We supply accent lighting to shops and homes that already have single-circuit 120 V mains track.
We need a small LED spotlight that customers fit and aim themselves, 100,000 a year.

1. It goes into the track from below, at any point and without tools. The track is 35 mm wide, with a 15 mm slot between ledges 1.5 mm thick.
2. Conductor undersides lie 6.3 mm (live, neutral) and 9.6 mm (earth) above the track's lower face, 10 to 13 mm from the centre line. Live is on one side, neutral and earth on the other.
3. It must refuse to go in reversed. On the live side, a lip reaching in to 8 mm from the centre line leaves 2.8 mm of height above the ledge.
4. It stays locked until released by hand with 5 to 15 N, wherever the fingers pull. The release survives 50 N.
5. It tilts from straight down to horizontal and turns through at least 300°. It stays where it is put, with at least twice the holding torque that its weight needs. Each end of travel takes 2 N·m from a hand.
6. Mass is at most 0.30 kg. The mounting holds four times the lamp's weight.
7. The lamp head is at most 60 mm across and 95 mm long. The part against the track is at most 45 × 45 mm and 35 mm high.
8. It gives at least 350 lm in a beam of 25 to 40°, from at most 7.5 W.
9. Outer surfaces stay at or below 65 °C in a 25 °C room.
10. Use is indoors and dry (IP20), and exposed metal is earthed (class I). Live parts stand at least 2 mm through air from earthed metal. Plastics that hold live parts are rated V-0.
11. No cover over live parts comes off by hand at 2.5 N·m.

**Design reasoning**

**What the hand and the heat demand**

The lamp comes to about 0.22 kg, so four times its weight is only 9 N. The hand is the harder load: 2 N·m at the ends of travel and 50 N on the release. About 5 W must leave as heat with a rise of at most 40 K.

**Staying in the slot**

1. *Quarter-turn head with a locking collar.* A 14.5 mm neck enters the slot. Wings 21 mm across then turn over the ledges and overlap each by up to 3 mm. A 2 N·m twist could turn them out again. Friction alone, at 9 mm radius and a coefficient of 0.3, would need 2000 / (0.3 × 9) = 740 N of clamping. One latch 18 mm out would take 110 N. A sliding collar puts a tab in the slot at each end, about 36 mm apart, so each takes about 55 N. The tabs stand 4.1 mm above the head's plate and the collar travels 4.5 mm.

2. *Two collar springs in opposite corners.* At 0.176 N/mm each, compressed by 11.9 to 16.4 mm, they give 4.2 to 5.8 N together. Springs of 7 to 11 N would suit a straight pull, but off centre the collar binds, and I estimate that they would then take up to 24 N. The collar's keys ride on them and stop on slot floors in the housing. There, 50 N shared by both bends each key to about 30 MPa, against 62 for polycarbonate. Pulled at one corner, nearly all of it falls on one key, about 60 MPa, so the keys must be thicker.

3. *Contact head snapped and screwed into the housing.* Two tongues with 1.2 mm barbs hold it until two M2 screws are in, and the collar hides their windows from fingers. Two ribs carry the tongues' load past the openings under the wings. The barbs alone wouldn't do: 2 N·m over 30 mm puts 67 N on one tongue, and I estimate that a barb holds 45 N without friction. The screws stand in the two corners without springs, clear of the leads, with their heads sunk in the plate. A hand's 2.5 N·m over 26 mm puts 96 N on one. Even at 10 MPa, its 6.8 mm of thread in the housing holds π × 2 × 6.8 × 10 = 430 N. The plate is 3 mm thick and bends to an estimated 40 MPa against 62; at 2 mm it would see 90.

**Finding room for the driver**

4. *Driver in the lamp head.* An adapter at the 45 mm limit has about 38 mm inside its walls. The board is 40.5 × 34.2 mm, and contact tails and springs need that space too. So the driver goes behind the LED, and mains leads cross both joints.

5. *Non-isolated step-down driver.* It feeds the LED 150 mA at 36 V, which is 5.4 W. It needs no isolating transformer, but the LED's solder pads are at mains potential. Hence the insulating pad under the LED, the plastic holder and a front that is locked shut.

**Mains leads through two moving joints**

6. *Swivel with stops.* Free rotation would wind up the leads. A finger on the zinc bushing meets a 2.4 mm rib on the housing and leaves 338°. At 11.6 mm radius, 2 N·m is 172 N. That bends the finger to about 175 MPa against a yield of 220, and the rib to an estimated 50 MPa against 62. A wave washer gives the drag.

7. *Tilt held by sprung friction.* A rigid clamp loses its force within about a hundredth of a millimetre of wear. Two disc springs, squeezed 0.15 mm each, keep most of theirs. With 357 N and a coefficient of 0.14, the nylon washer's face holds 0.16 N·m at 3.2 mm mean radius. The other side slips first where the discs' inner edges meet, at 1.6 mm, and adds 0.08, so they hold 0.24 N·m. The ends of the stem's slot stop the knuckle's neck.

8. *Leads over the hub.* Three 1.8 mm leads in a 4.5 mm sleeve lie in a 5.2 mm groove over the knuckle's hub, then slant into its hollow neck. Slack bows inside the stem's long bore.

**Getting 5 W out of a 52 mm head**

9. *Die-cast aluminium shell.* Plastic conducts hundreds of times less, so the heat would stay at the LED. Zinc conducts, but about 33 cm³ of it weighs 130 g more than aluminium and takes the lamp to 0.35 kg. The LED's heat passes through the pad, a 3 mm aluminium spreader and a machined shoulder. Some 0.013 m² of shell at 13 W/m²K rises 30 K.

**A beam in the length that is left**

10. *Solid lens.* A reflector with this 41.5 mm opening must be 36 mm deep to screen direct light beyond 30° from the axis. With 66 mm of head behind it, that makes 102 mm. The lens catches the side light in 13.8 mm, and the head is 84 mm long.

11. *Screwed and bonded front ring.* Silicone in the M49×0.75 thread covers about 770 mm². At 1 MPa and 24.5 mm radius it resists 19 N·m. The flange's seat stays bare and dry, to earth the ring.

**Making it at 100,000 a year**

- Shell, stem and front ring: die-cast aluminium A380, machined and powder coated. They need draft, stock on the seats and masked earth points.
- Bushing and knuckle: die-cast zinc, painted. The knuckle is also drilled and threaded.
- Contact head, housing, collar and driver cup: moulded V-0 polycarbonate. The housing's snap windows need slides; openings in the contact head's plate avoid them there. The housing's two screw holes are moulded, then tapped. Below them the bosses are solid and over 5 mm thick beside 1.3 mm walls, so they cool slowly and may sink; the collar hides the marks.
- LED holder: moulded glass-filled V-0 PBT. Lens: clear polycarbonate from a polished tool, frosted at the rim.
- Contacts (phosphor bronze) and earth washer (brass): progressive dies.
- Spreader and clamp washer: stamped.
- Pivot screw: headed, rolled and hardened. It is special because its head must fill the stem's cheek.
- Collar springs: coiled from spring steel. Driver board: FR4, etched, placed and soldered.
- Bought: LED, thermal pad, disc springs, wave, plain and toothed washers, nut, screws, grommet, earth tag and cable ties.

**Assembly, leads first**

1. Fix the shell to the knuckle with toothed washer and nut. Thread the leads and tie them just past the tail's end.
2. Fit the knuckle into the stem with washers, disc springs and pivot screw. Run the screw in until the discs are flat, back it off an eighth of a turn and let the thread lock cure.
3. Put in the driver cup. Solder the leads to the board and to the earth tag, which is already on the spreader, then put in board and spreader. Add pad, LED and holder, and solder the LED's leads.
4. Lay the lens in the front ring, put silicone in the thread and screw the ring home.
5. Solder the earth link to the earth washer. Stack bushing, housing, earth washer, wave washer, clamp washer and grommet on the stem, and screw them down.
6. Add springs and collar. Solder the leads to the contacts, tie the sleeve to the contact head, test, snap it in and drive its two screws.

**Check against the brief**

The model below shows the driver board bare, without its fuse, cut-out and other parts.

1. Fit in track: met; 14.5 mm neck, up to 3 mm of overlap.
2. Conductors: the blade tips stand 0.2 mm above the conductors' undersides, so they press. Contact force is to be tested.
3. Reversal: a barrier stands 3.2 mm above the ledge, where the lip leaves 2.8. It blocks by only 0.4 mm, so its resistance to a forceful hand is to be tested.
4. Release: a straight pull rises to 5.8 N, and passes 5 N with the tabs still in the slot, but by under a tenth (5.5 N as they leave it), so the springs need a load tolerance that keeps it above 5. Off centre, where the collar binds, that makes up to about 5.8 × 24 / 11 = 13 N, to be tested. The 50 N stop has next to no margin when pulled at one corner: the keys must be thickened, then tested.
5. Travel: met, 91° of tilt and 338° of swivel. Holding: 0.24 N·m against at most 0.13 (2.2 N at 60 mm), so twice isn't shown. The thrust washer must be keyed to the stem, which would make it 0.32; to be tested, as it rests on an assumed friction. End loads: 2 N·m over 26 mm puts 77 N on one plate screw, which holds 430 by sum; screws and stops are to be tested.
6. Mass: met, 0.22 kg. Four times the weight: 9 N against 430 N per plate screw; to be tested.
7. Size: met; head 52 × 84 mm, adapter 38.5 × 36 × 31.5 mm with its boss.
8. Light: about 440 lm at 32° from 6.5 W, estimated; to be tested.
9. Temperature: about 55 °C, estimated; to be tested.
10. Insulation: 2.6 mm between neutral and earth blades at rest; to be tested with the track bending them, and round the driver's components. V-0: met by grade. Earthing: to be tested, as the stem's bond runs through a rubbing wave washer. IP20: to be tested.
11. Covers: the front ring resists 19 N·m by sum, and bending the adapter with 2.5 N·m puts 96 N on one plate screw, which holds 430; both are to be tested.

Trade-offs I accept: the lamp isn't made for wall dimmers and can't be reopened for repair. A dimmer can overheat the driver, so its board has a 1 A fuse and a thermal cut-out that opens at 115 °C, before the polycarbonate cup softens; both are to be tested on common dimmers. The lens may float by about 0.1 mm. The driver's line filtering still has to be proved.

design.py (build123d, millimetres) builds the pieces and their assembly, and ends with product, the parts list, where each made piece names the folder of its shop programs. Its other words: bodies: what moves as one, the first standing still; joins: how the copies of a body hold; joints: a tree, each at 0 in the pose drawn; holds_by: the pair that keeps a setting, or hand, or load; flexible: thin and springy; stops: copies that meet at the end of a range; springs: their two ends; cables: drawn only; order: each copy with the way it comes from, and how far; show: about six seconds of the product at work; stands: false if it is held, hung or bolted down; mounted: what a wall, door or bench holds; in_place: wound, tied or threaded where it sits; carries: the load of its use; yearly: how many are made in a year; spec: the ratings, loads, sizes and flows of such a product. Part 1 of 2:

FILE: design.py
import math

from build123d import *


BASE, TOP = (Align.CENTER, Align.CENTER, Align.MIN), (Align.CENTER, Align.CENTER, Align.MAX)
DRAFT, SLIGHT = 1, 0.5  # degrees
PLAY = 0.2  # between moulded pieces that slide
CRUSH = 0.04  # by which a crush rib stands into what it grips
CLEAR = {2: 2.4, 2.5: 2.9, 3: 3.2}  # holes for screws
TAP_DRILL = {2: 1.6, 2.5: 2.05, 3: 2.5}


def lean(height, angle):
    return height * math.tan(math.radians(angle))


def polar(radius, angle):
    return radius * math.cos(math.radians(angle)), radius * math.sin(math.radians(angle))


# Adapter: z = 0 under the housing's floor. Its round side marks the polarity.
COLLAR_HALF, COLLAR_RIGHT, LEFT_R, RIGHT_R = 17.5, 20, 6, 11
COLLAR_H, COLLAR_WALL = 28.5, 1.4
TAB_W, TAB_H = 14, 3.5  # lock tabs, for the 15 mm slot of single-circuit track
STROKE = 4.5
PLATE_T, FLOOR_T, HOUSING_WALL, ROOT_R = 3, 1.8, 1.3, 0.5
COLLAR_RISE = 0.6  # above the plate, so that the springs clamp the track's ledges under the wings
HOUSING_H = COLLAR_H - COLLAR_RISE - PLATE_T
HOUSING_INSET = COLLAR_WALL + PLAY
RIM_INSET = HOUSING_INSET + lean(HOUSING_H, SLIGHT)
KEY_W, KEY_T, KEY_L = 2.2, 2, 4.5  # keys that ride on the springs
KEY_Z = HOUSING_H - KEY_T
SPRING_AT = [(13.2, 10.7, 45), (-12, -12, 225)]  # x, y and the way to the corner
SPRING_D, SPRING_WIRE, SPRING_COILS, SPRING_FREE = 3.4, 0.35, 30, 33  # 4.2 to 5.8 N on the collar
SPRING_L = KEY_Z - FLOOR_T
TONGUE_W, TONGUE_T, TONGUE_L, BARB, BARB_H = 8, 1.5, 12, 1.2, 2.5  # snap tongues
TONGUE_Y, WINDOW_H = 14.1, 3
PLATE_SCREWS, PLATE_SINK, PLATE_TAP, PLATE_DRILL, PLATE_BOSS_R = [(13.4, -10.9), (-12.3, 12.3)], 1.8, 7.2, 8, 2.5  # M2, in the corners without springs
BEAM_X, BEAM_T, BEAM_H = 6, 1.5, 2  # ribs under the plate carry the tongues' load to the neck
ANCHOR_X, ANCHOR_T, ANCHOR_EYE, ANCHOR_Z = 10.3, 2, 3.6, -4.5  # a cable tie binds the leads to this bar

# Leads: 18 AWG in FEP, three in a glass-silicone sleeve.
LEAD_D, SHEATH_D, WAY_D = 1.8, 4.5, 5.2  # the way for them is as wide at every tilt
TIE_W, TIE_T, TIE_HEAD, ANCHOR_LOOP = 2.5, 1, (5, 4.7, 3.6), 6.7

# Contact head, for single-circuit H track (slot 15, ledges 1.5 to 1.8 thick): z = 0 on its plate.
NECK_D, NECK_H, NECK_EDGE, HOLLOW_D = 14.5, 7.5, 0.5, 11
WING_R, WING_W, WING_Z, WING_T, WING_RAMP = 10.5, 10, 2, 2.2, 0.3
BLOCK_W, BLOCK_Z, EARTH_Z, LIVE_Z = 7, 8.9, 9.3, 6  # the blades lie at these two heights
ROOF_Z, GRIP_Z, SLOT_T, FLEX = 1, 3.6, 1, 0.5  # the shanks are gripped between these heights, and flex above them
LIVE_Y, EARTH_Y, LIVE_TAIL, EARTH_TAIL = 3.9, -0.3, -11, -14.5  # backs and ends of the shanks
CONTACTS = [(0, LIVE_Y, LIVE_Z, LIVE_TAIL), (180, LIVE_Y, LIVE_Z, LIVE_TAIL), (180, EARTH_Y, EARTH_Z, EARTH_TAIL)]  # live, neutral, earth: turn, back, seat, tail
BARRIER_Y, BARRIER_T, BARRIER_Z = 2.1, 1.3, -11.5  # walls between the solder joints
STRIP_T, STRIP_R, SHANK_W = 0.6, 1.8, 4.4
BLADE_W, BLADE_R, BLADE_REACH, TIP_L, TIP_RISE = 5.5, 2, 11.5, 1.5, 15  # the tip is turned up to ride onto the conductor
EYE_Y, EYE_D, EARTH_EYE_W = 2, 1.4, 2.7  # solder eyes; the earth's takes two leads
LANCE_W, LANCE_L, LANCE_RISE, LANCE_GAP = 1.2, 8, 2.4, 0.7  # punched free on three sides
LANCE_Z = ROOF_Z - 0.1 - LANCE_L

# Swivel
STEM_D, BOSS_H, FLANGE_H, SEAM = 20, 3, 3, 0.2
STOP_R, LUG_AT, LUG_W, LUG_H, LUG_EDGE = 13, 256, 2.4, 2.6, 0.5  # the stop lug is a rib on the boss
FINGER_AT, STOP_ARC, FINGER_BLEND = 90, 11, 2.5  # the finger's flank lies flat on the lug when their middles are STOP_ARC apart
SPIGOT_D, WASHER_D, WASHER_BORE = 14.8, 22, 15.2
EARTH_T, TAG_W, TAG_X, TAG_H = 1.2, 4, 13.5, 8  # earth washer
WAVE_T, WAVE_HIGH, CLAMP_T, CLAMP_HOLE = 0.25, 0.9, 1.5, 6  # the wave washer is 1.58 high when free
GROMMET_HEAD, GROMMET_BORE, GROMMET_L = 6.9, 5, 14  # lines clamp washer, bushing and the stem's mouth
CLAMP_Z = FLOOR_T + EARTH_T + WAVE_HIGH
SWIVEL_SCREWS, SWIVEL_PITCH, SWIVEL_TAP, SWIVEL_DRILL = [(-6, 0), (6, 0)], 0.45, 6.8, 8  # M2.5

# Stem: z = 0 on the pivot, which lies along x; the slot opens toward -y.
STEM_L, BALL_R, SLOT_W = 25, 9.7, 8.8
BORE_L, BORE_W, THROAT_Z, THROAT_L, LIP_R = 16.6, 7, 5.6, 11, 1  # the leads bow in the bore as the head rises
HUB_R, HUB_W, PIN_HOLE = 4.4, 6.4, 3  # of the knuckle
SHIM_D, FRICTION_T, THRUST_T = 9, 1.5, 0.8  # friction and thrust washers
SEAT_D, SEAT_X, PIN_DEPTH = 9.3, HUB_W / 2 + FRICTION_T, 3.5  # spot face and blind hole, reached through the far cheek
DISC_D, DISC_T, DISC_HIGH, DISCS = 8, 0.5, 0.55, 2  # disc springs as fitted, 0.7 free: about 0.3 Nm of friction
DISC_Z = FRICTION_T + HUB_W + THRUST_T
PLUG_Z = DISC_Z + DISCS * DISC_HIGH
PLUG_D, PLUG_PITCH, PLUG_L, PLUG_HEX, PLUG_SOCKET = 10, 0.75, 3.3, 3, 2  # the pivot screw's M10x0.75 head fills the far cheek
PLUG_TAP = PLUG_Z - 2 * PLUG_PITCH
PIN_D, PIN_L = PIN_HOLE - 0.1, 12.6  # its plain pin

# Lamp head: z runs from the pivot to the front; +y is the upper side.
KNUCKLE_D, GROOVE_R, WAY_SLANT, WAY_EDGE = 8.4, 5.2, 40, 0.4  # the leads lie in a groove over the hub and slant into the neck
ELBOW_Z = GROOVE_R / math.sin(math.radians(WAY_SLANT))
SHOULDER_D, SHOULDER_T = 14, 2
TAIL_D, TAIL_FLATS, TAIL_END, TAIL_THREAD = 10, 8.6, 28.5, 8  # M10x1 tail, whose flats key the shell
HEAD_D, DOME_R, DOME_Z, FRONT_Z = 52, 25.5, 42, 99
APEX_Z = DOME_Z - math.sqrt(DOME_R**2 - (SHOULDER_D / 2) ** 2)
RING_T, RING_EDGE = 1.8, 0.4
MOUTH_D, OPENING_D, LIP_DEPTH, LIP_T = 48.4, 41.5, 2.8, 0.4
SHELL_END = FRONT_Z - RING_T
SHELL_BORE, RING_BORE, RING_SPIGOT = 48.2, 44, 9
THREAD_D, THREAD_PITCH, THREAD_DEPTH = 49, 0.75, 10.5  # the ring screws into the shell, M49x0.75
RELIEF_D, RELIEF_W, RELIEF_RAMP, THREAD_LEAD = 47.9, 4, 1, 0.55
ROOT_D = 50.4  # a 45 degree root backs the ring's flange, and lies in the shell's lead-in
INNER_R, NUT_Z, LEDGE_R, LEDGE_Z = 23, 21.5, 23.4, 76.8
LOCK_T, EARTH_LOCK_T = 0.9, 0.4  # toothed washers
SPREADER_D, SPREADER_T, SPREADER_R = 47.8, 3, 19.4
SPREADER_SCREWS, SPREADER_TAP, SPREADER_DRILL = [(-SPREADER_R, 0), (SPREADER_R, 0)], 6, 7.2  # M2.5
BOSS_D, RIB_T, RIB_R, RIB_ANGLES = 5.4, 2.2, 20.3, (60, 120, 240, 300)
STUD_AT = (10.5, -7)  # M3 earth screw, in the spreader's back
SOLDER_TAG_T, SOLDER_TAG_BEND, SOLDER_TAG_EYE = 0.3, 4.5, 6
CUP_R, CUP_FLATS, CUP_H, CUP_WALL, CUP_HOLE = 20, 33, 42, 1.3, 6
PIP_R, PIP_TIP_R, PIP_H = 0.5, 0.2, 0.3  # pips on the rims of cup and holder give as spreader and front ring seat
CUP_Z = LEDGE_Z - CUP_H - PIP_H
BOARD_L, BOARD_W, BOARD_FLARE, BOARD_T, BOARD_X = 40.5, 32.8, 0.7, 1.6, -6.6
BOARD_OUTLINE = [(0, -BOARD_W / 2), (BOARD_L, -BOARD_W / 2 - BOARD_FLARE), (BOARD_L, BOARD_W / 2 + BOARD_FLARE), (0, BOARD_W / 2)]
MAINS_PADS, LED_PADS = [(3, -3.5), (3, 3.5)], [(36.5, -9.7), (36.5, 6)]
MAINS_HOLE = 1.6
COB_W, COB_T, COB_LIGHT, COB_PADS = 13.5, 1, 6, [(-5.5, -5.5), (5.5, 5.5)]  # solder pads in opposite corners
PAD_W, PAD_FREE, PAD_T = 16, 1, 0.7  # the thermal pad keeps the LED pressed, and insulates it
POCKET_H = PAD_T + COB_T
HOLDER_T, HOLDER_R, HOLDER_WALL, WINDOW_D, CHANNEL_W = 3.1, 15.3, 1.4, 13, 4
HOLDER_SCREWS, SLEEVES = [(-11.5, 0), (11.5, 0)], [(0, -11.5), (0, 11.5)]  # M2
SLEEVE_D, SLEEVE_BORE = 4.4, 2.2  # line the spreader's holes for the LED's leads
LED_Z, LENS_Z = LEDGE_Z + SPREADER_T, FRONT_Z - LIP_DEPTH

# Lens: z = 0 on its face; rows of (radius, depth).
LENS_D, LENS_RIM, FACETS = RING_BORE - 2 * PLAY, 1.6, 48
FLUTED_R, FLUTE_R, FLUTE_DEPTH, FLUTE_FALL = 20.5, 9, 0.05, 3  # round flutes fall inward over the frosted rim
MARK_D, MARK_R, MARK_AT, MARK_DEPTH = 2.6, 18.5, 11, 0.3  # four ejector marks on it
DISH_R, DISH_ARC, DISH_DEPTH, DISH_MOUTH = 10, 45, 4.4, 14.7  # the polished dish rises from the centre's edge in an arc, then in a plain band
PILLOW_ROWS, PILLOW_R, PILLOW_H = 9, 0.65, 0.13  # staggered rows on the dish; a pillow's radius and height as shares of its row's pitch
FLANGE = [(20.3, 1.6), (15, 2.8)]  # back of the pale rim
MIRROR = [(12.6, 4.4), (11.6, 6.5), (10.5, 8.5), (9.2, 10.5), (7.7, 12.3), (6.2, 13.8)]  # reflecting wall, for a beam of about 32 degrees
CENTRE_D, CENTRE_DEPTH, LENSLET_PITCH, LENSLET_H = 14, 5.2, 0.7, 0.04
ENTRY_D, ENTRY_DEPTH, ENTRY_BULGE = 9, 7.8, 1.7
HOLDER_D, HOLDER_H = LENS_D - PLAY, LENS_Z - LENS_RIM - PIP_H - LED_Z

YAW, TILT = -29, 57
PIVOT_Z = FRONT_Z * math.cos(math.radians(TILT)) + HEAD_D / 2 * math.sin(math.radians(TILT))


def adapter_plan(inset):
    with BuildSketch() as plan:
        with Locations((inset - COLLAR_HALF, 0)):
            Rectangle(COLLAR_HALF + COLLAR_RIGHT - 2 * inset, 2 * (COLLAR_HALF - inset), align=(Align.MIN, Align.CENTER))
        fillet(plan.vertices().group_by(Axis.X)[-1], RIGHT_R - inset)
        fillet(plan.vertices().group_by(Axis.X)[0], LEFT_R - inset)
    return plan.sketch


def spring_places():
    return [Location((x, y), angle) for x, y, angle in SPRING_AT]


def key_plan():
    with BuildSketch() as plan:
        with Locations(*spring_places()):
            Circle(SPRING_D / 2)
            Rectangle(KEY_L, KEY_W, align=(Align.MIN, Align.CENTER))
    return plan.sketch


def wing_plan():
    with BuildSketch() as plan:
        Circle(WING_R)
        Rectangle(WING_W, 3 * WING_R, mode=Mode.INTERSECT)
    return plan.sketch


def upright(angle):
    """A plane through the z axis, with its x at that angle."""
    return Plane.XZ.rotated((0, 0, angle))


def tapped(size, thread, drill, point=True):
    """A blind tapped hole, from z = 0 down."""
    core = TAP_DRILL[size] / 2
    with BuildPart() as hole:
        with BuildSketch(Plane.XZ):
            Polygon((0, 0), (0, -drill - point * lean(core, 31)), (core, -drill), (core, -thread), (size / 2, -thread), (size / 2, 0), align=None)
        revolve()
    return hole.part


def make_collar():
    with BuildPart() as tabs:  # lock tabs
        with BuildSketch(Plane.YZ) as side:
            Trapezoid(TAB_W, TAB_H, 90 - DRAFT, align=(Align.CENTER, Align.MIN))
            chamfer(side.vertices().group_by(Axis.Y)[-1], 0.8)
        extrude(amount=2 * COLLAR_RIGHT, both=True)
        extrude(adapter_plan(0), TAB_H, taper=DRAFT, mode=Mode.INTERSECT)
        extrude(adapter_plan(COLLAR_WALL + 0.2), TAB_H, taper=-DRAFT, mode=Mode.SUBTRACT)
    with BuildPart() as collar:
        extrude(adapter_plan(0), COLLAR_H, taper=-DRAFT)
        fillet(collar.edges().group_by(Axis.Z)[0], 0.9)
        extrude(adapter_plan(COLLAR_WALL), COLLAR_H, taper=SLIGHT, mode=Mode.SUBTRACT)
        with Locations((0, 0, COLLAR_H)):
            add(tabs.part)
        extrude(Pos(0, 0, KEY_Z) * key_plan(), KEY_T)
    return collar.part


def make_housing():
    rim = HOUSING_H  # the screws draw the plate onto it
    top, floor, depth = Plane.XY.offset(rim), Plane.XY.offset(FLOOR_T), rim - FLOOR_T
    with BuildPart() as housing:
        extrude(adapter_plan(HOUSING_INSET), rim, taper=SLIGHT)
        extrude(top * adapter_plan(RIM_INSET + HOUSING_WALL), -depth, taper=SLIGHT, mode=Mode.SUBTRACT)
        fillet(housing.faces().filter_by(Plane.XY).sort_by(Axis.Z)[1].edges(), ROOT_R)
        with Locations(floor), Locations(*spring_places()):  # spring passages
            Cone(SPRING_D / 2 + 1.65, SPRING_D / 2 + 1.43, depth, align=BASE)
            Cone(SPRING_D / 2 + PLAY, SPRING_D / 2 + 0.42, depth, align=BASE, mode=Mode.SUBTRACT)
        with BuildSketch(top), Locations(*spring_places()):  # they open inward, which backs the mould's pins
            Rectangle(KEY_L, KEY_W, align=(Align.MAX, Align.CENTER))
        extrude(amount=-depth, taper=SLIGHT, mode=Mode.SUBTRACT)
        with BuildSketch(top), Locations(*spring_places()):  # the slots' floors end the collar's stroke
            Rectangle(KEY_L + 1, KEY_W + 3 * PLAY, align=(Align.MIN, Align.CENTER))
        extrude(amount=KEY_Z - STROKE - rim, taper=DRAFT, mode=Mode.SUBTRACT)
        with Locations(floor), Locations(*PLATE_SCREWS):  # bosses for the plate's screws
            Cone(PLATE_BOSS_R + lean(depth, SLIGHT), PLATE_BOSS_R, depth, align=BASE)
        with Locations((0, 0, rim)), Locations(*PLATE_SCREWS):
            add(tapped(2, PLATE_TAP, PLATE_DRILL, point=False), mode=Mode.SUBTRACT)
        with Locations((0, 0, HOUSING_H - TONGUE_L + PLAY)):  # windows, with play so that the barbs always click in
            Box(TONGUE_W + 2 * PLAY, 2 * COLLAR_HALF, WINDOW_H, align=TOP, mode=Mode.SUBTRACT)
        with BuildSketch(floor), Locations((TAG_X + 1.3, 0)), GridLocations(0, TAG_W + 1.6, 1, 2):  # ribs beside the earth tag
            Rectangle(5, 1.2)
        extrude(amount=3, taper=DRAFT)
        with Locations((0, 0, -BOSS_H)):  # boss
            Cylinder(STEM_D / 2, BOSS_H, align=BASE)
            Cone(SPIGOT_D / 2 + 0.1, SPIGOT_D / 2 + 0.15, BOSS_H + FLOOR_T, align=BASE, mode=Mode.SUBTRACT)
        outer, inner = housing.edges().group_by(Axis.Z)[0].sort_by(SortBy.RADIUS, reverse=True)
        chamfer(outer, SEAM)
        chamfer(inner, 2 * SEAM)
        with BuildSketch(Plane.XY.rotated((0, 0, LUG_AT))) as lug:  # stop lug
            with Locations((STOP_R, 0)):
                Rectangle(STOP_R - STEM_D / 2 + 1, LUG_W, align=(Align.MAX, Align.CENTER))
            fillet(lug.vertices().group_by(Axis.X)[-1], LUG_EDGE)
        extrude(amount=-LUG_H, taper=SLIGHT)
    return housing.part


def under_wings():
    """Openings in the plate, through which the mould forms the wings' undersides"""
    with BuildPart() as openings:
        with BuildSketch(Plane.XY.offset(-PLATE_T)):
            offset(wing_plan(), 0.1, kind=Kind.INTERSECTION)
            Circle(NECK_D / 2 - PLAY, mode=Mode.SUBTRACT)
        extrude(amount=PLATE_T + WING_Z + WING_RAMP, taper=DRAFT)
    return openings.part


def anchor_eye():
    """Formed from above, through the plate"""
    with BuildPart() as eye:
        with BuildSketch(Plane.XY.offset(ANCHOR_Z)), Locations((ANCHOR_X, 0)):
            Rectangle(ANCHOR_T + 0.1, ANCHOR_EYE)
        extrude(amount=-ANCHOR_Z, taper=-DRAFT)
    return eye.part


def contact_room(seat):
    """y = 0 on the back wall; the blade points toward -y"""
    back = (Align.CENTER, Align.MAX)
    with BuildPart() as room:
        with BuildSketch(Plane.XY.offset(ROOF_Z)):
            Rectangle(SHANK_W + PLAY, SLOT_T, align=back)
        extrude(amount=GRIP_Z - ROOF_Z, taper=-SLIGHT)
        with Locations((0, STRIP_T - SLOT_T - CRUSH)), GridLocations(SHANK_W - 1, 0, 2, 1):  # crush ribs
            Box(0.8, SLOT_T, GRIP_Z, align=(Align.CENTER, Align.MIN, Align.MIN), mode=Mode.SUBTRACT)
        for length, z in ((2 * SLOT_T, GRIP_Z), (NECK_D, seat - FLEX)):
            with BuildSketch(Plane.XY.offset(z)):
                Rectangle(BLADE_W + 2 * PLAY, length, align=back)
            extrude(amount=EARTH_Z + 1 - z, taper=-SLIGHT)
    return room.part

def make_contact_head():
    under = Plane.XY.offset(-PLATE_T)
    barb_z, tip_z = -PLATE_T - TONGUE_L, -PLATE_T - TONGUE_L - BARB_H
    inner, outer, half, top = TONGUE_Y - TONGUE_T, TONGUE_Y + lean(TONGUE_L, SLIGHT), WING_W / 2, WING_Z + WING_T
    with BuildPart() as tongue:
        with BuildSketch(Plane.YZ) as side:
            Polygon((inner - 1, 0), (inner - 1, -PLATE_T), (inner, -PLATE_T), (inner + 0.15, tip_z), (outer - 0.3, tip_z),
                    (outer + BARB, barb_z - 0.5), (outer + BARB, barb_z), (outer, barb_z), (TONGUE_Y, -PLATE_T), (TONGUE_Y, 0), align=None)
            fillet(side.vertices().sort_by_distance((inner, -PLATE_T, 0))[0], ROOT_R)
        extrude(amount=TONGUE_W, both=True)
        with BuildSketch(under):
            Rectangle(TONGUE_W, 3 * TONGUE_Y)
        extrude(amount=tip_z, taper=SLIGHT, mode=Mode.INTERSECT)
    with BuildPart() as wing:  # its leading edge is ramped to ride onto the ledge
        with BuildSketch(Plane.XZ):
            Polygon((-half, WING_Z), (half - 2, WING_Z), (half, WING_Z + WING_RAMP), (half, top - 0.5), (half - 2.5, top), (-half, top), align=None)
        extrude(amount=WING_R)
        extrude(wing_plan(), NECK_H, mode=Mode.INTERSECT)
    with BuildPart() as head:
        with BuildSketch(under):
            add(adapter_plan(RIM_INSET))
            with GridLocations(0, 2 * TONGUE_Y + 4, 1, 2):  # notches over the barbs
                Rectangle(TONGUE_W, 4, mode=Mode.SUBTRACT)
        extrude(amount=PLATE_T)
        Cone(NECK_D / 2, NECK_D / 2 - lean(NECK_H, SLIGHT), NECK_H, align=BASE)
        chamfer(head.edges().sort_by(Axis.Z)[-1], NECK_EDGE)
        add(under_wings(), mode=Mode.SUBTRACT)
        with PolarLocations(0, 2):
            add(wing.part)
            add(tongue.part)
        with Locations((0, WING_R - 2.5, top)):  # polarity barrier
            Box(half, 3.6, 1, align=BASE)
        with Locations((0, EARTH_Y - 1.7, NECK_H)):  # block that guards the earth blade
            Box(BLOCK_W, 2.4, BLOCK_Z - NECK_H, align=BASE)
        with Locations((0, LIVE_Y - 1.5, NECK_H)):  # it can't be pressed down onto the neutral blade
            Box(BLOCK_W, 1.8, EARTH_Z - FLEX - NECK_H, align=BASE)
        with Locations(under):
            Cone(HOLLOW_D / 2 + 0.1, HOLLOW_D / 2, PLATE_T + ROOF_Z, align=BASE, mode=Mode.SUBTRACT)
        with BuildSketch(Plane.XY.offset(NECK_H)), GridLocations(NECK_D - 4.6, 0, 2, 1):  # coring
            SlotOverall(4, 2, rotation=90)
        extrude(amount=ROOF_Z + PLATE_T - NECK_H, taper=DRAFT, mode=Mode.SUBTRACT)
        for turn, back, seat, tail in CONTACTS:  # room for each blade to flex, and a slot whose two crush ribs press on its shank
            with Locations(Rot(0, 0, turn) * Pos(0, SLOT_T - STRIP_T - back)):
                add(contact_room(seat), mode=Mode.SUBTRACT)
        with BuildSketch(under):  # ribs from tongue to tongue, past the openings
            with GridLocations(2 * BEAM_X, 0, 2, 1):
                Rectangle(BEAM_T, 2 * TONGUE_Y)
            Circle(HOLLOW_D / 2 + 0.1, mode=Mode.SUBTRACT)
        extrude(amount=-BEAM_H, taper=SLIGHT)
        with BuildSketch(Plane.XY.offset(ROOF_Z)), GridLocations(0, 2 * BARRIER_Y, 1, 2):  # barriers
            Rectangle(HOLLOW_D + 0.2, BARRIER_T)
        extrude(amount=BARRIER_Z - ROOF_Z, taper=SLIGHT)
        with BuildSketch(under), Locations((ANCHOR_X, 0)):  # anchor for the leads
            Rectangle(ANCHOR_T, ANCHOR_EYE + 2 * ANCHOR_T)
        extrude(amount=ANCHOR_Z - ANCHOR_T + PLATE_T, taper=SLIGHT)
        add(anchor_eye(), mode=Mode.SUBTRACT)
        with BuildSketch(under):  # ribs that centre it in the housing
            add(adapter_plan(RIM_INSET + HOUSING_WALL + 0.1))
            add(adapter_plan(RIM_INSET + 2 * HOUSING_WALL + 0.1), mode=Mode.SUBTRACT)
            Rectangle(3 * COLLAR_RIGHT, WING_W, mode=Mode.INTERSECT)
        extrude(amount=-2, taper=DRAFT)
        with Locations(*PLATE_SCREWS):  # the screws' heads lie below the plate's face
            Hole(CLEAR[2] / 2)
            Cone(2.1, 2.15, PLATE_SINK, align=TOP, mode=Mode.SUBTRACT)
    return head.part


def blade_knee(back):
    """Where the tip turns up."""
    return BLADE_REACH - back - polar(TIP_L, TIP_RISE)[0] - polar(STRIP_T, TIP_RISE)[1]

def contact(back, seat, tail, eye):
    """The shank runs along y from its tail; blade and lance rise toward +z."""
    under, top, reach = seat - tail, seat - tail + STRIP_T, BLADE_REACH - back
    (out, up), thick, knee = polar(TIP_L, TIP_RISE), polar(STRIP_T, TIP_RISE)[0], blade_knee(back)
    with BuildPart() as strip:
        with BuildSketch(Plane.YZ) as side:
            Polygon((0, 0), (top, 0), (top, knee), (top + up, knee + out), (top + up - thick, reach), (under, knee + lean(STRIP_T, TIP_RISE / 2)), (under, STRIP_T), (0, STRIP_T), align=None)
            for corner, radius in (((top, 0), STRIP_R + STRIP_T), ((under, STRIP_T), STRIP_R), ((top, knee), STRIP_R), ((under, knee), STRIP_R + STRIP_T)):
                fillet(side.vertices().sort_by_distance(corner)[0], radius)
        extrude(amount=BLADE_W / 2, both=True)
        with BuildSketch(Plane.XZ) as front:
            Rectangle(BLADE_W, reach, align=(Align.CENTER, Align.MIN))
            fillet(front.vertices().group_by(Axis.Y)[-1], BLADE_R)
        extrude(amount=-top - TIP_L, mode=Mode.INTERSECT)
        with BuildSketch():  # shoulders seat it in its slot
            Rectangle(BLADE_W, GRIP_Z - tail, align=(Align.CENTER, Align.MIN))
            Rectangle(SHANK_W, GRIP_Z - tail, align=(Align.CENTER, Align.MIN), mode=Mode.SUBTRACT)
            with Locations((0, EYE_Y)):
                SlotOverall(eye, EYE_D)
            with Locations((0, LANCE_Z - tail)):
                Rectangle(LANCE_W + 2 * LANCE_GAP, LANCE_L + LANCE_GAP, align=(Align.CENTER, Align.MIN))
        extrude(amount=STRIP_T, mode=Mode.SUBTRACT)
        with Locations((0, LANCE_Z - tail, STRIP_T / 2)):
            Box(LANCE_W, LANCE_L, STRIP_T, rotation=(LANCE_RISE, 0, 0), align=(Align.CENTER, Align.MIN, Align.CENTER))
    return strip.part


def make_contact():
    return contact(LIVE_Y, LIVE_Z, LIVE_TAIL, EYE_D)


def make_earth_contact():
    return contact(EARTH_Y, EARTH_Z, EARTH_TAIL, EARTH_EYE_W)


def make_collar_spring():
    return washer(SPRING_D, SPRING_D - 2 * SPRING_WIRE, SPRING_L)


def finger_plan():
    apex = LUG_W / 2 / math.sin(math.radians(STOP_ARC))
    with BuildSketch() as plan:
        with Locations((apex, 0)):
            Polygon((0, 0), polar(STOP_R, -STOP_ARC), polar(STOP_R, STOP_ARC), align=None)
        Circle(STOP_R - PLAY, mode=Mode.INTERSECT)
    return plan.sketch.rotate(Axis.Z, FINGER_AT)


def make_bushing():
    height = BOSS_H + CLAMP_Z
    with BuildPart() as bushing:
        with BuildSketch():
            Circle(STEM_D / 2)
            add(finger_plan())
        extrude(amount=FLANGE_H)
        fillet(bushing.edges().filter_by(Axis.Z).sort_by_distance(polar(STEM_D / 2, FINGER_AT))[:2], FINGER_BLEND)
        chamfer(bushing.edges().filter_by(GeomType.CIRCLE), SEAM)
        with Locations((0, 0, FLANGE_H)):  # spigot
            Cone(SPIGOT_D / 2, SPIGOT_D / 2 - lean(height, DRAFT), height, align=BASE)
        fillet(bushing.edges().filter_by(GeomType.CIRCLE).filter_by(lambda edge: edge.is_closed).sort_by_distance((0, 0, FLANGE_H))[0], 2 * SEAM)
        with BuildSketch(Plane.XY.offset(FLANGE_H - SEAM)):  # stop finger
            add(finger_plan())
            Circle(STEM_D / 2 + 0.3, mode=Mode.SUBTRACT)
        extrude(amount=LUG_H + SEAM, taper=SLIGHT)
        with BuildSketch(Plane.XY.offset(FLANGE_H + height)):  # way for the leads
            SlotOverall(SPIGOT_D - 4, CLAMP_HOLE + 1, rotation=90)
        extrude(amount=-FLANGE_H - height, taper=1.5, mode=Mode.SUBTRACT)
        with BuildSketch(Plane.XY.offset(FLANGE_H + height)), GridLocations(2 * SWIVEL_SCREWS[1][0] + 2, 0, 2, 1):  # notches for the screws
            SlotOverall(CLEAR[2.5] + 2.5, CLEAR[2.5] + 0.5)
        extrude(amount=-height, taper=1.5, mode=Mode.SUBTRACT)
        with Locations(*SWIVEL_SCREWS):
            Hole(CLEAR[2.5] / 2)
    return bushing.part


def make_earth_washer():
    with BuildPart() as ring:
        with BuildSketch(Plane.XZ) as side:
            Polygon((0, 0), (TAG_X + EARTH_T, 0), (TAG_X + EARTH_T, TAG_H), (TAG_X, TAG_H), (TAG_X, EARTH_T), (0, EARTH_T), align=None)
            fillet(side.vertices().sort_by_distance((TAG_X + EARTH_T, 0, 0))[0], 2 * EARTH_T)
            fillet(side.vertices().sort_by_distance((TAG_X, EARTH_T, 0))[0], EARTH_T)
        extrude(amount=TAG_W / 2, both=True)
        Cylinder(WASHER_D / 2, EARTH_T, align=BASE)
        Hole(WASHER_BORE / 2)
        with Locations(Plane.YZ * Pos(0, TAG_H - EYE_Y, TAG_X)):
            Hole(EYE_D / 2)
    return ring.part


def make_clamp_washer():
    with BuildPart() as clamp:
        Cylinder(WASHER_D / 2, CLAMP_T, align=BASE)
        Hole(CLAMP_HOLE / 2)
        with Locations(*SWIVEL_SCREWS):
            Hole(CLEAR[2.5] / 2)
    return clamp.part


def stem_bore():
    """Way for the leads, from the top."""
    with BuildPart() as bore:
        with BuildSketch(Plane.XY.offset(STEM_L)):
            SlotOverall(BORE_L, BORE_W, rotation=90)
        extrude(amount=THROAT_Z - STEM_L, taper=1.5)
    return bore.part


def stem_casting():
    half, centre, deep = SLOT_W / 2, (KNUCKLE_D - SLOT_W) / 2, BALL_R + 1
    foot, narrower = half + lean(deep, DRAFT), lean(STEM_L - THROAT_Z, 1.5)
    with BuildPart() as slot:  # its ends stop the neck at horizontal and at straight down
        with BuildSketch(Plane.XZ.offset(-centre)) as section:
            with Locations((0, centre)):
                Circle(half)
            Polygon((-half, centre), (-foot, centre - deep), (foot, centre - deep), (half, centre), align=None)
        extrude(amount=deep)
        revolve(split(section.sketch, Plane.YZ, mode=Mode.PRIVATE), Axis((0, centre, 0), (0, 0, 1)), 180)
        with BuildSketch(Plane.XY.offset(THROAT_Z)), Locations((0, narrower + (THROAT_L - BORE_L) / 2)):  # throat into the bore
            SlotOverall(THROAT_L, BORE_W - 2 * narrower, rotation=90)
        extrude(amount=-THROAT_Z, taper=-DRAFT)
        fillet(slot.edges(Select.NEW), LIP_R)
    with BuildPart() as stem:
        with BuildSketch(Plane.XZ):
            with BuildLine():
                Polyline((0, -BALL_R), (0, STEM_L), (STEM_D / 2, STEM_L), (BALL_R, 0))
                RadiusArc((BALL_R, 0), (0, -BALL_R), BALL_R)
            make_face()
        revolve()
        add(slot.part, mode=Mode.SUBTRACT)
        add(stem_bore(), mode=Mode.SUBTRACT)
    return stem.part


def make_stem():
    with BuildPart() as stem:
        add(stem_casting())
        with Locations(Pos(SEAT_X, 0, 0) * Rot(0, -90, 0)):
            for d, start in ((PIN_HOLE, -PIN_DEPTH), (SEAT_D, 0), (PLUG_D, PLUG_TAP)):
                with Locations((0, 0, start)):
                    Cylinder(d / 2, STEM_D, align=BASE, mode=Mode.SUBTRACT)
        with Locations((0, 0, STEM_L)), Locations(*SWIVEL_SCREWS):
            add(tapped(2.5, SWIVEL_TAP, SWIVEL_DRILL), mode=Mode.SUBTRACT)
    return stem.part


def make_pivot_screw():
    with BuildPart() as screw:
        with BuildSketch(Plane.XZ):
            Polygon((0, PLUG_L), (0, -PIN_L), (PIN_D / 2 - 0.4, -PIN_L), (PIN_D / 2, 0.4 - PIN_L), (PIN_D / 2, 0), (PLUG_D / 2, 0), (PLUG_D / 2, PLUG_L), align=None)
        revolve()
        with BuildSketch(Plane.XY.offset(PLUG_L)):
            RegularPolygon(PLUG_HEX / 2, 6, major_radius=False)
        extrude(amount=-PLUG_SOCKET, mode=Mode.SUBTRACT)
    return screw.part


def tail_plan(play=0.0):
    with BuildSketch() as plan:
        Circle(TAIL_D / 2 + play)
        Rectangle(TAIL_FLATS + 2 * play, 2 * TAIL_D, mode=Mode.INTERSECT)
    return plan.sketch


def knuckle_way():
    """Over the hub, down into the neck and out of the tail"""
    way, start, flare = WAY_D / 2, ELBOW_Z + 2, 0.4
    mouth = way + lean(TAIL_END - start, DRAFT)
    with BuildPart() as room:
        with BuildLine(Plane.YZ) as path:
            Polyline((0, start), (0, ELBOW_Z), polar(GROOVE_R, WAY_SLANT))
            RadiusArc(polar(GROOVE_R, WAY_SLANT), (GROOVE_R, 0), GROOVE_R)
            Line((GROOVE_R, 0), (GROOVE_R, -2 * HUB_R))
        with BuildSketch(Plane.XY.offset(start)):
            Circle(way)
        sweep(path=path.wire(), transition=Transition.RIGHT)
        with BuildSketch(Plane.XZ):
            with BuildLine():
                Polyline((mouth + flare, TAIL_END), (0, TAIL_END), (0, start), (way, start), (mouth, TAIL_END - flare))
                RadiusArc((mouth, TAIL_END - flare), (mouth + flare, TAIL_END), flare)
            make_face()
        revolve()
    return room.part


def make_knuckle():
    neck, tail, back, way = KNUCKLE_D / 2, TAIL_D / 2, APEX_Z - SHOULDER_T, knuckle_way()
    with BuildPart() as hub:
        with Locations(Plane.YZ):
            Cylinder(HUB_R, HUB_W)
        add(way, mode=Mode.SUBTRACT)
        fillet(hub.edges(Select.NEW), WAY_EDGE)
    with BuildPart() as knuckle:
        with BuildSketch(Plane.XZ):  # tail
            Polygon((0, APEX_Z), (tail, APEX_Z), (tail, TAIL_END - 0.6), (tail - 0.6, TAIL_END), (0, TAIL_END), align=None)
        revolve()
        extrude(tail_plan(), TAIL_END, mode=Mode.INTERSECT)
        with BuildSketch(upright(-90)):  # neck and shoulder
            Polygon((0, 0), (neck, 0), (neck, back - 1), (neck + 1, back), (SHOULDER_D / 2, back), (SHOULDER_D / 2, APEX_Z), (0, APEX_Z), align=None)
        revolve()
        add(way, mode=Mode.SUBTRACT)
        fillet([edge for edge in knuckle.edges(Select.NEW) if 0.1 < edge.center().Z < ELBOW_Z], WAY_EDGE)
        with BuildSketch(Plane.YZ.offset(HUB_W / 2), Plane.YZ.offset(-HUB_W / 2).reverse()):  # room for the washers
            Circle(SEAT_D / 2 + PLAY)
        extrude(amount=neck, mode=Mode.SUBTRACT)
        add(hub.part)
        with Locations(Plane.YZ):
            Hole(PIN_HOLE / 2)
    return knuckle.part


def shell_casting(stock=0.0):
    """Stock: what the lathe takes from mouth, bore and ledge."""
    ledge, end, bore = LEDGE_Z + stock, SHELL_END + stock, SHELL_BORE / 2 - stock
    floor_r = math.sqrt(INNER_R**2 - (DOME_Z - NUT_Z) ** 2)
    with BuildPart() as room:
        with BuildSketch(Plane.XY.offset(ledge)) as section:  # bosses and ribs take the spreader's heat
            Circle(LEDGE_R)
            with PolarLocations(SPREADER_R + 3, 2):
                SlotOverall(BOSS_D + 6, BOSS_D, mode=Mode.SUBTRACT)
            with Locations(*[Location(polar(RIB_R + 3, angle), angle) for angle in RIB_ANGLES]):
                SlotOverall(6, RIB_T, mode=Mode.SUBTRACT)
            fillet([corner for corner in section.vertices() if math.hypot(corner.X, corner.Y) > LEDGE_R - 0.01], 1.3)
        extrude(amount=NUT_Z - 1 - ledge, taper=DRAFT)
        with BuildSketch(Plane.XZ):  # inside of the dome
            with BuildLine():
                Polyline((INNER_R, DOME_Z), (HEAD_D, end), (0, end), (0, NUT_Z), (floor_r, NUT_Z))
                RadiusArc((floor_r, NUT_Z), (INNER_R, DOME_Z), -INNER_R)
            make_face()
        revolve(mode=Mode.INTERSECT)
        with BuildSketch(Plane.XY.offset(CUP_Z)), Locations(*[Location(polar(RIB_R - 1, angle), angle) for angle in RIB_ANGLES]):  # steps under the cup
            SlotOverall(7, RIB_T)
        extrude(amount=NUT_Z - CUP_Z, taper=-2, mode=Mode.SUBTRACT)
        with BuildSketch(Plane.XY.offset(end)):
            Circle(bore)
        extrude(amount=ledge - end, taper=DRAFT if stock else 0)
    with BuildPart() as shell:
        with BuildSketch(Plane.XZ):
            with BuildLine():
                Polyline((DOME_R, DOME_Z), (HEAD_D / 2, end), (0, end), (0, APEX_Z), (SHOULDER_D / 2, APEX_Z))
                RadiusArc((SHOULDER_D / 2, APEX_Z), (DOME_R, DOME_Z), -DOME_R)
            make_face()
        revolve()
        add(room.part, mode=Mode.SUBTRACT)
        extrude(Pos(0, 0, APEX_Z) * tail_plan(PLAY), NUT_Z - APEX_Z, taper=-1.5, mode=Mode.SUBTRACT)  # keyed to the knuckle
    return shell.part


def make_shell():
    with BuildPart() as shell:
        add(shell_casting())
        chamfer(shell.edges().group_by(Axis.Z)[-1].sort_by(SortBy.RADIUS)[-1], SEAM)
        with Locations((0, 0, SHELL_END)):  # thread for the front ring
            Cylinder(THREAD_D / 2, THREAD_DEPTH, align=TOP, mode=Mode.SUBTRACT)
            Cone(SHELL_BORE / 2, (ROOT_D + PLAY) / 2, (ROOT_D + PLAY - SHELL_BORE) / 2, align=TOP, mode=Mode.SUBTRACT)
        with Locations((0, 0, LEDGE_Z)), Locations(*SPREADER_SCREWS):
            add(tapped(2.5, SPREADER_TAP, SPREADER_DRILL), mode=Mode.SUBTRACT)
    return shell.part


def ring_body(*spigot):
    """z = 0 on its face. Spigot: the corners of its outside, from its end to the flange."""
    bore, end = RING_BORE / 2, -RING_T - RING_SPIGOT
    with BuildPart() as body:
        with BuildSketch(Plane.XZ) as section:
            Polygon((MOUTH_D / 2, 0), (OPENING_D / 2, LIP_T - LIP_DEPTH), (OPENING_D / 2, -LIP_DEPTH), (bore, -LIP_DEPTH), (bore + lean(-end - LIP_DEPTH, 2 * DRAFT), end),
                    *spigot, (HEAD_D / 2, -RING_T), (HEAD_D / 2, 0), align=None)
            fillet(section.vertices().sort_by_distance((HEAD_D / 2, 0, 0))[0], RING_EDGE)
        revolve()
    return body.part


def make_front_ring():
    major, relief, root, end = THREAD_D / 2, RELIEF_D / 2, ROOT_D / 2, -RING_T - RING_SPIGOT
    return ring_body((major - THREAD_LEAD, end), (major, end + THREAD_LEAD), (major, -RING_T - RELIEF_W), (relief, RELIEF_RAMP - RING_T - RELIEF_W), (relief, relief - root - RING_T), (root, -RING_T))


def faceted(rows):
    with BuildPart() as body:
        for radius, depth in rows:
            with BuildSketch(Plane.XY.offset(-depth)):
                RegularPolygon(radius, FACETS)
        loft(ruled=True)
    return body.part


def dome(radius, height):
    with BuildPart() as cap:
        with BuildSketch(Plane.XZ):
            with BuildLine():
                Polyline((0, height), (0, 0), (radius, 0))
                TangentArc((0, height), (radius, 0), tangent=(1, 0))
            make_face()
        revolve()
    return cap.part


def on_dish(slope):
    """Radius and height at which the dish has this slope."""
    out, up = polar(DISH_R, slope - 90)
    return CENTRE_D / 2 + out, DISH_R - DISH_DEPTH + up


def face_sector():
    """The room over one flute of the lens."""
    step, inner, outer = 360 / FACETS, on_dish(-2), on_dish(DISH_ARC)
    with BuildPart() as sector:
        with BuildSketch(Plane.XZ), Locations((FLUTED_R, 0)):
            Rectangle(FLUTED_R - outer[0], LENS_RIM, align=Align.MAX)
        revolve(revolution_arc=step)
        with Locations(Rot(0, 0, step / 2) * Pos(FLUTED_R, 0, -FLUTE_DEPTH) * Rot(0, 90 - FLUTE_FALL, 0) * Pos(FLUTE_R, 0, 0)):
            Cylinder(FLUTE_R, LENS_D, mode=Mode.SUBTRACT)
        with BuildSketch(Plane.XZ):
            with BuildLine():
                Polyline(inner, (inner[0], 0), (DISH_MOUTH, 0), outer)
                RadiusArc(outer, inner, DISH_R)
            make_face()
        revolve(revolution_arc=step)
        for row in range(PILLOW_ROWS):
            slope = DISH_ARC * (row + 0.5) / PILLOW_ROWS
            radius, height = on_dish(slope)
            pitch = radius * math.radians(step)
            with PolarLocations(radius, 3, step * (row % 2 / 2 - 0.75), 3 * step), Locations(Pos(0, 0, height - 0.03) * Rot(0, -slope, 0)):
                add(dome(PILLOW_R * pitch, PILLOW_H * pitch), mode=Mode.SUBTRACT)
    return sector.part

def make_lens():
    base, entry, foot = -MIRROR[-1][1], ENTRY_D / 2, LENSLET_PITCH / 2 - 0.02
    with BuildPart() as lens:
        Cylinder(LENS_D / 2, LENS_RIM, align=TOP)
        add(faceted(FLANGE + MIRROR))
        with Locations((0, 0, -CENTRE_DEPTH)):
            Cone(CENTRE_D / 2, CENTRE_D / 2 + 0.3, CENTRE_DEPTH, align=BASE, mode=Mode.SUBTRACT)
        with PolarLocations(0, FACETS):
            add(face_sector(), mode=Mode.SUBTRACT)
        with Locations((0, 0, -MARK_DEPTH)), PolarLocations(MARK_R, 4, MARK_AT), Locations(Rot(0, -FLUTE_FALL, 0)):
            Cone(MARK_D / 2, MARK_D / 2 + 0.2, 2 * MARK_DEPTH, align=BASE, mode=Mode.SUBTRACT)
        honeycomb = HexLocations(LENSLET_PITCH / 2, 25, 25).local_locations
        middle = min(honeycomb, key=lambda place: place.position.length).inverse()
        with Locations((0, 0, -CENTRE_DEPTH)), Locations(*[middle * place for place in honeycomb if (middle * place).position.length < CENTRE_D / 2 - foot - 0.1]):
            add(dome(foot, LENSLET_H))
        with BuildSketch(Plane.XZ):  # the LED shines into this cavity
            with BuildLine():
                Polyline((0, -ENTRY_DEPTH - ENTRY_BULGE), (0, base), (entry, base), (entry - 0.3, -ENTRY_DEPTH))
                TangentArc((0, -ENTRY_DEPTH - ENTRY_BULGE), (entry - 0.3, -ENTRY_DEPTH), tangent=(1, 0))
            make_face()
        revolve(mode=Mode.SUBTRACT)
    return lens.part


def make_led_holder():
    rim, height = HOLDER_D / 2, HOLDER_H
    with BuildPart() as holder:
        with BuildSketch(Plane.XZ):
            Polygon((WINDOW_D / 2, 0), (HOLDER_R, 0), (rim, height - 1), (rim, height), (rim - HOLDER_WALL, height), (HOLDER_R, HOLDER_T), (WINDOW_D / 2 + 1, HOLDER_T), (WINDOW_D / 2, POCKET_H), align=None)
        revolve()
        with Locations((0, 0, height)), PolarLocations(rim - HOLDER_WALL / 2, 4, start_angle=45):
            Cone(PIP_R, PIP_TIP_R, PIP_H + CRUSH, align=BASE)
        with BuildSketch():  # room for the pad and for the earth screw's tip
            Rectangle(PAD_W + 2 * PLAY, PAD_W + 2 * PLAY)
            with Locations(STUD_AT):
                Circle(CLEAR[3] / 2 + 1)
        extrude(amount=PAD_T, mode=Mode.SUBTRACT)
        with BuildSketch(Plane.XY.offset(POCKET_H)):  # its sloping sides centre the LED
            Rectangle(COB_W + PLAY, COB_W + PLAY)
        extrude(amount=-COB_T, taper=-25, mode=Mode.SUBTRACT)
        with BuildSketch(), Locations(*SLEEVES):
            Circle(SLEEVE_D / 2)
        extrude(amount=-SPREADER_T, taper=DRAFT)
        with BuildSketch(Plane.XY.offset(POCKET_H)):  # channels leave the LED's pads and leads open
            for pad, sleeve in zip(COB_PADS, SLEEVES):
                SlotCenterPoint((Vector(pad) + Vector(sleeve)) / 2, pad, CHANNEL_W)
        extrude(amount=HOLDER_T - POCKET_H, mode=Mode.SUBTRACT)
        with Locations(*SLEEVES):
            Hole(SLEEVE_BORE / 2)
        with Locations(*HOLDER_SCREWS):
            Hole(CLEAR[2] / 2)
    return holder.part


def make_spreader():
    with BuildPart() as spreader:
        Cylinder(SPREADER_D / 2, SPREADER_T, align=BASE)
        for places, d in ((SPREADER_SCREWS, CLEAR[2.5]), (SLEEVES, SLEEVE_D + PLAY), (HOLDER_SCREWS, 2), ([STUD_AT], 3)):
            with Locations(*places):
                Hole(d / 2)
    return spreader.part


def cup_plan(inset):
    with BuildSketch(Plane.XY.offset(CUP_H)) as plan:
        Circle(CUP_R - inset)
        Rectangle(CUP_FLATS - 2 * inset, 3 * CUP_R, mode=Mode.INTERSECT)
        fillet(plan.vertices(), 4 - inset)
    return plan.sketch

def make_driver_cup():
    with BuildPart() as room:
        extrude(cup_plan(CUP_WALL), CUP_WALL - CUP_H, taper=DRAFT)
        with BuildSketch(Plane.XY.offset(CUP_WALL)), Locations((BOARD_X + BOARD_T / 2, 0)):  # ribs that form the board's grooves
            with GridLocations(BOARD_T + PLAY + 1.7, BOARD_W + 3, 2, 2):
                Rectangle(1.7, 6)
        extrude(amount=CUP_H - 6, taper=SLIGHT, mode=Mode.SUBTRACT)
    with BuildPart() as cup:
        extrude(cup_plan(0), -CUP_H, taper=DRAFT)
        with BuildSketch(Plane.XY.offset(CUP_H)), GridLocations(CUP_FLATS, BOSS_D + PLAY, 2, 2):  # keys astride the shell's bosses
            Rectangle(2, 1.2)
        extrude(amount=-CUP_H / 4, taper=DRAFT)
        add(room.part, mode=Mode.SUBTRACT)
        with Locations((0, 0, CUP_H)), Locations(*[polar(CUP_R - CUP_WALL / 2, angle) for angle in RIB_ANGLES]):
            Cone(PIP_R, PIP_TIP_R, PIP_H + CRUSH, align=BASE)
        Hole(CUP_HOLE / 2)
    return cup.part


def make_driver_board():
    with BuildPart() as board:
        with BuildSketch():
            Polygon(*BOARD_OUTLINE, align=None)
        extrude(amount=BOARD_T)
        with Locations(*MAINS_PADS):
            Hole(MAINS_HOLE / 2)
    return board.part


# Bought parts
def washer(outside, bore, thickness):
    with BuildPart() as ring:
        Cylinder(outside / 2, thickness, align=BASE)
        Hole(bore / 2)
    return ring.part


def make_screw(size, length):
    """ISO 7045"""
    head, height = {2: (4, 1.6), 2.5: (5, 2.1), 3: (5.6, 2.4)}[size]
    with BuildPart() as screw:
        Cylinder(head / 2, height, align=BASE)
        fillet(screw.edges().sort_by(Axis.Z)[-1], 0.5 * height)
        Cylinder(size / 2, length, align=TOP)
        with Locations((0, 0, height)), PolarLocations(0, 2, angular_range=180):
            Box(size, size / 5, height, mode=Mode.SUBTRACT)
    return screw.part


def make_nut():
    """ISO 4035 M10x1"""
    with BuildPart() as nut:
        with BuildSketch():
            RegularPolygon(16 / 2, 6, major_radius=False)
            Circle(TAIL_D / 2, mode=Mode.SUBTRACT)
        extrude(amount=5)
    return nut.part


def make_toothed_washer(outside, bore, thickness):
    """DIN 6797 J"""
    with BuildPart() as ring:
        add(washer(outside, bore, thickness))
        with PolarLocations(bore / 2, 8):
            Box(bore / 3, bore / 6, 2 * thickness, mode=Mode.SUBTRACT)
    return ring.part


def make_grommet():
    """Slit snap bush: z = 0 under its head."""
    body = CLAMP_HOLE / 2 - 0.05
    with BuildPart() as bush:
        with BuildSketch(Plane.XZ):
            Polygon((0, 1), (GROMMET_HEAD / 2, 1), (GROMMET_HEAD / 2, 0), (body, 0), (body, -CLAMP_T), (body + 0.3, -CLAMP_T), (body, -CLAMP_T - 2), (body, -GROMMET_L), (0, -GROMMET_L), align=None)
        revolve()
        Hole(GROMMET_BORE / 2)
        Box(2, GROMMET_HEAD, 3 * GROMMET_L, align=(Align.CENTER, Align.MIN, Align.CENTER), mode=Mode.SUBTRACT)
    return bush.part


def make_wave_washer():
    wave = (WAVE_HIGH - WAVE_T) / 2
    rims = [Edge.make_spline([(*polar(d / 2, a), wave + wave * math.cos(math.radians(3 * a))) for a in range(0, 360, 10)], periodic=True) for d in (WASHER_BORE, WASHER_D)]
    with BuildPart() as ring:
        extrude(Face.make_surface_from_curves(*rims), amount=WAVE_T, dir=(0, 0, 1))
    return ring.part


def make_disc_spring():
    with BuildPart() as disc:
        with BuildSketch(Plane.XZ):
            Polygon((DISC_D / 2, 0), (DISC_D / 2, DISC_T), (CLEAR[3] / 2, DISC_HIGH), (CLEAR[3] / 2, DISC_HIGH - DISC_T), align=None)
        revolve()
    return disc.part


def make_solder_tag():
    with BuildPart() as tag:
        with BuildSketch():
            Circle(5.5 / 2)
            Rectangle(SOLDER_TAG_BEND, 3, align=(Align.MIN, Align.CENTER))
            Circle(CLEAR[3] / 2, mode=Mode.SUBTRACT)
        extrude(amount=SOLDER_TAG_T)
        with BuildSketch(Plane(TAG_TAIL)):
            Rectangle(SOLDER_TAG_EYE, 3, align=(Align.MIN, Align.CENTER))
            with Locations((SOLDER_TAG_EYE, 0)):
                Circle(1.5)
                Circle(EYE_D / 2, mode=Mode.SUBTRACT)
        extrude(amount=SOLDER_TAG_T)
    return tag.part


def make_cable_tie(bundle):
    """Closed round y, with its tail cut off."""
    inner, outer = bundle / 2, bundle / 2 + TIE_T
    with BuildPart() as tie:
        with BuildSketch(Plane.XZ):
            Circle(outer)
            Rectangle(outer, outer, align=Align.MAX)
            Circle(inner, mode=Mode.SUBTRACT)
            Rectangle(inner, inner, align=Align.MAX, mode=Mode.SUBTRACT)
        extrude(amount=TIE_W / 2, both=True)
        with Locations((-inner - TIE_T / 2, 0, -inner)):
            Box(*TIE_HEAD, align=TOP)
    return tie.part


def make_thermal_pad():
    with BuildPart() as pad:
        Box(PAD_W, PAD_W, PAD_FREE, align=BASE)
    return pad.part


def make_led():
    with BuildPart() as led:
        Box(COB_W, COB_W, COB_T, align=BASE)
        Cylinder(COB_LIGHT / 2, COB_T + 0.5, align=BASE)
    return led.part


# Places
STEM = Pos(0, 0, PIVOT_Z) * Rot(0, 0, YAW)
HEAD = STEM * Rot(180 - TILT, 0, 0)
PIVOT = STEM * Pos(SEAT_X, 0, 0) * Rot(0, -90, 0)
ADAPTER = Pos(0, 0, PIVOT_Z + STEM_L + FLANGE_H + BOSS_H)
SWIVEL = ADAPTER * Rot(0, 0, YAW)
TRACK = ADAPTER * Pos(0, 0, HOUSING_H + PLATE_T)
LIVE, NEUTRAL, EARTH = [TRACK * Rot(0, 0, turn) * Pos(0, -back, tail) * Rot(90, 0, 0) for turn, back, seat, tail in CONTACTS]
ANCHOR = TRACK * Pos(ANCHOR_X, 0, ANCHOR_Z - math.sqrt(ANCHOR_LOOP**2 - ANCHOR_T**2) / 2)
BOARD = HEAD * Plane((BOARD_X, 0, CUP_Z + CUP_WALL), x_dir=(0, 0, 1), z_dir=(1, 0, 0)).location
STUD = HEAD * Pos(*STUD_AT, LEDGE_Z) * Rot(180, 0, -90)
TAG_TAIL = Pos(SOLDER_TAG_BEND, 0, 0) * Rot(0, -45, 0)

if __name__ == "__main__":
    blade, spring, disc = make_contact(), make_collar_spring(), make_disc_spring()
    assembly = Compound(children=[
        TRACK * make_contact_head(),  # Contact head-1
        *[place * blade for place in (LIVE, NEUTRAL)],  # Contact
        EARTH * make_earth_contact(),  # Earth contact-1
        ANCHOR * Rot(0, -70, 0) * make_cable_tie(ANCHOR_LOOP),  # Anchor tie-1
        *[TRACK * Pos(x, y, -PLATE_SINK) * make_screw(2, 8) for x, y in PLATE_SCREWS],  # Plate screw
        ADAPTER * make_housing(),  # Housing-1
        ADAPTER * make_collar(),  # Collar-1
        *[ADAPTER * Pos(0, 0, FLOOR_T) * place * spring for place in spring_places()],  # Collar spring
        ADAPTER * Pos(0, 0, FLOOR_T) * make_earth_washer(),  # Earth washer-1
        ADAPTER * Pos(0, 0, FLOOR_T + EARTH_T) * make_wave_washer(),  # Wave washer-1
        SWIVEL * Pos(0, 0, CLAMP_Z) * make_clamp_washer(),  # Clamp washer-1
        SWIVEL * Pos(0, 0, CLAMP_Z + CLAMP_T) * make_grommet(),  # Grommet-1
        *[SWIVEL * Pos(x, y, CLAMP_Z + CLAMP_T) * make_screw(2.5, 16) for x, y in SWIVEL_SCREWS],  # Swivel screw
        STEM * Pos(0, 0, STEM_L) * make_bushing(),  # Bushing-1
        STEM * make_stem(),  # Stem-1
        PIVOT * washer(SHIM_D, CLEAR[3], FRICTION_T),  # Friction washer-1
        PIVOT * Pos(0, 0, DISC_Z - THRUST_T) * washer(SHIM_D, CLEAR[3], THRUST_T),  # Thrust washer-1
        *[PIVOT * Pos(0, 0, DISC_Z + (n + n % 2) * DISC_HIGH) * Rot(180 * (n % 2), 0, 0) * disc for n in range(DISCS)],  # Disc spring
        PIVOT * Pos(0, 0, PLUG_Z) * make_pivot_screw(),  # Pivot screw-1
        HEAD * make_knuckle(),  # Knuckle-1
        HEAD * make_shell(),  # Shell-1
        HEAD * Pos(0, 0, NUT_Z) * make_toothed_washer(18, 10.5, LOCK_T),  # Toothed washer-1
        HEAD * Pos(0, 0, NUT_Z + LOCK_T) * make_nut(),  # Nut-1
        HEAD * Pos(0, 0, TAIL_END + TIE_HEAD[1] / 2) * Rot(90, 0, 0) * make_cable_tie(SHEATH_D),  # Head tie-1
        STUD * make_solder_tag(),  # Earth tag-1
        STUD * Pos(0, 0, SOLDER_TAG_T) * make_toothed_washer(6, CLEAR[3], EARTH_LOCK_T),  # Earth lock washer-1
        STUD * Pos(0, 0, SOLDER_TAG_T + EARTH_LOCK_T) * make_screw(3, 4),  # Earth screw-1
        HEAD * Pos(0, 0, CUP_Z) * make_driver_cup(),  # Driver cup-1
        BOARD * make_driver_board(),  # Driver board-1
        HEAD * Pos(0, 0, LEDGE_Z) * make_spreader(),  # Heat spreader-1
        *[HEAD * Pos(x, y, LED_Z) * make_screw(2.5, 8) for x, y in SPREADER_SCREWS],  # Spreader screw
        HEAD * Pos(0, 0, LED_Z) * make_thermal_pad(),  # Thermal pad-1
        HEAD * Pos(0, 0, LED_Z + PAD_T) * make_led(),  # LED-1
        HEAD * Pos(0, 0, LED_Z) * make_led_holder(),  # LED holder-1
        *[HEAD * Pos(x, y, LED_Z + HOLDER_T) * make_screw(2, 6) for x, y in HOLDER_SCREWS],  # Holder screw
        HEAD * Pos(0, 0, LENS_Z) * make_lens(),  # Lens-1
        HEAD * Pos(0, 0, FRONT_Z) * make_front_ring(),  # Front ring-1
    ])


def at(frame, x=0, y=0, z=0):
    return list((frame * Pos(x, y, z)).position)


def way(frame, x, y, z):
    return list((Vector(at(frame, x, y, z)) - Vector(at(frame))).normalized())


def via(body, frame, point, direction):
    return [body, at(frame, *point), way(frame, *direction)]
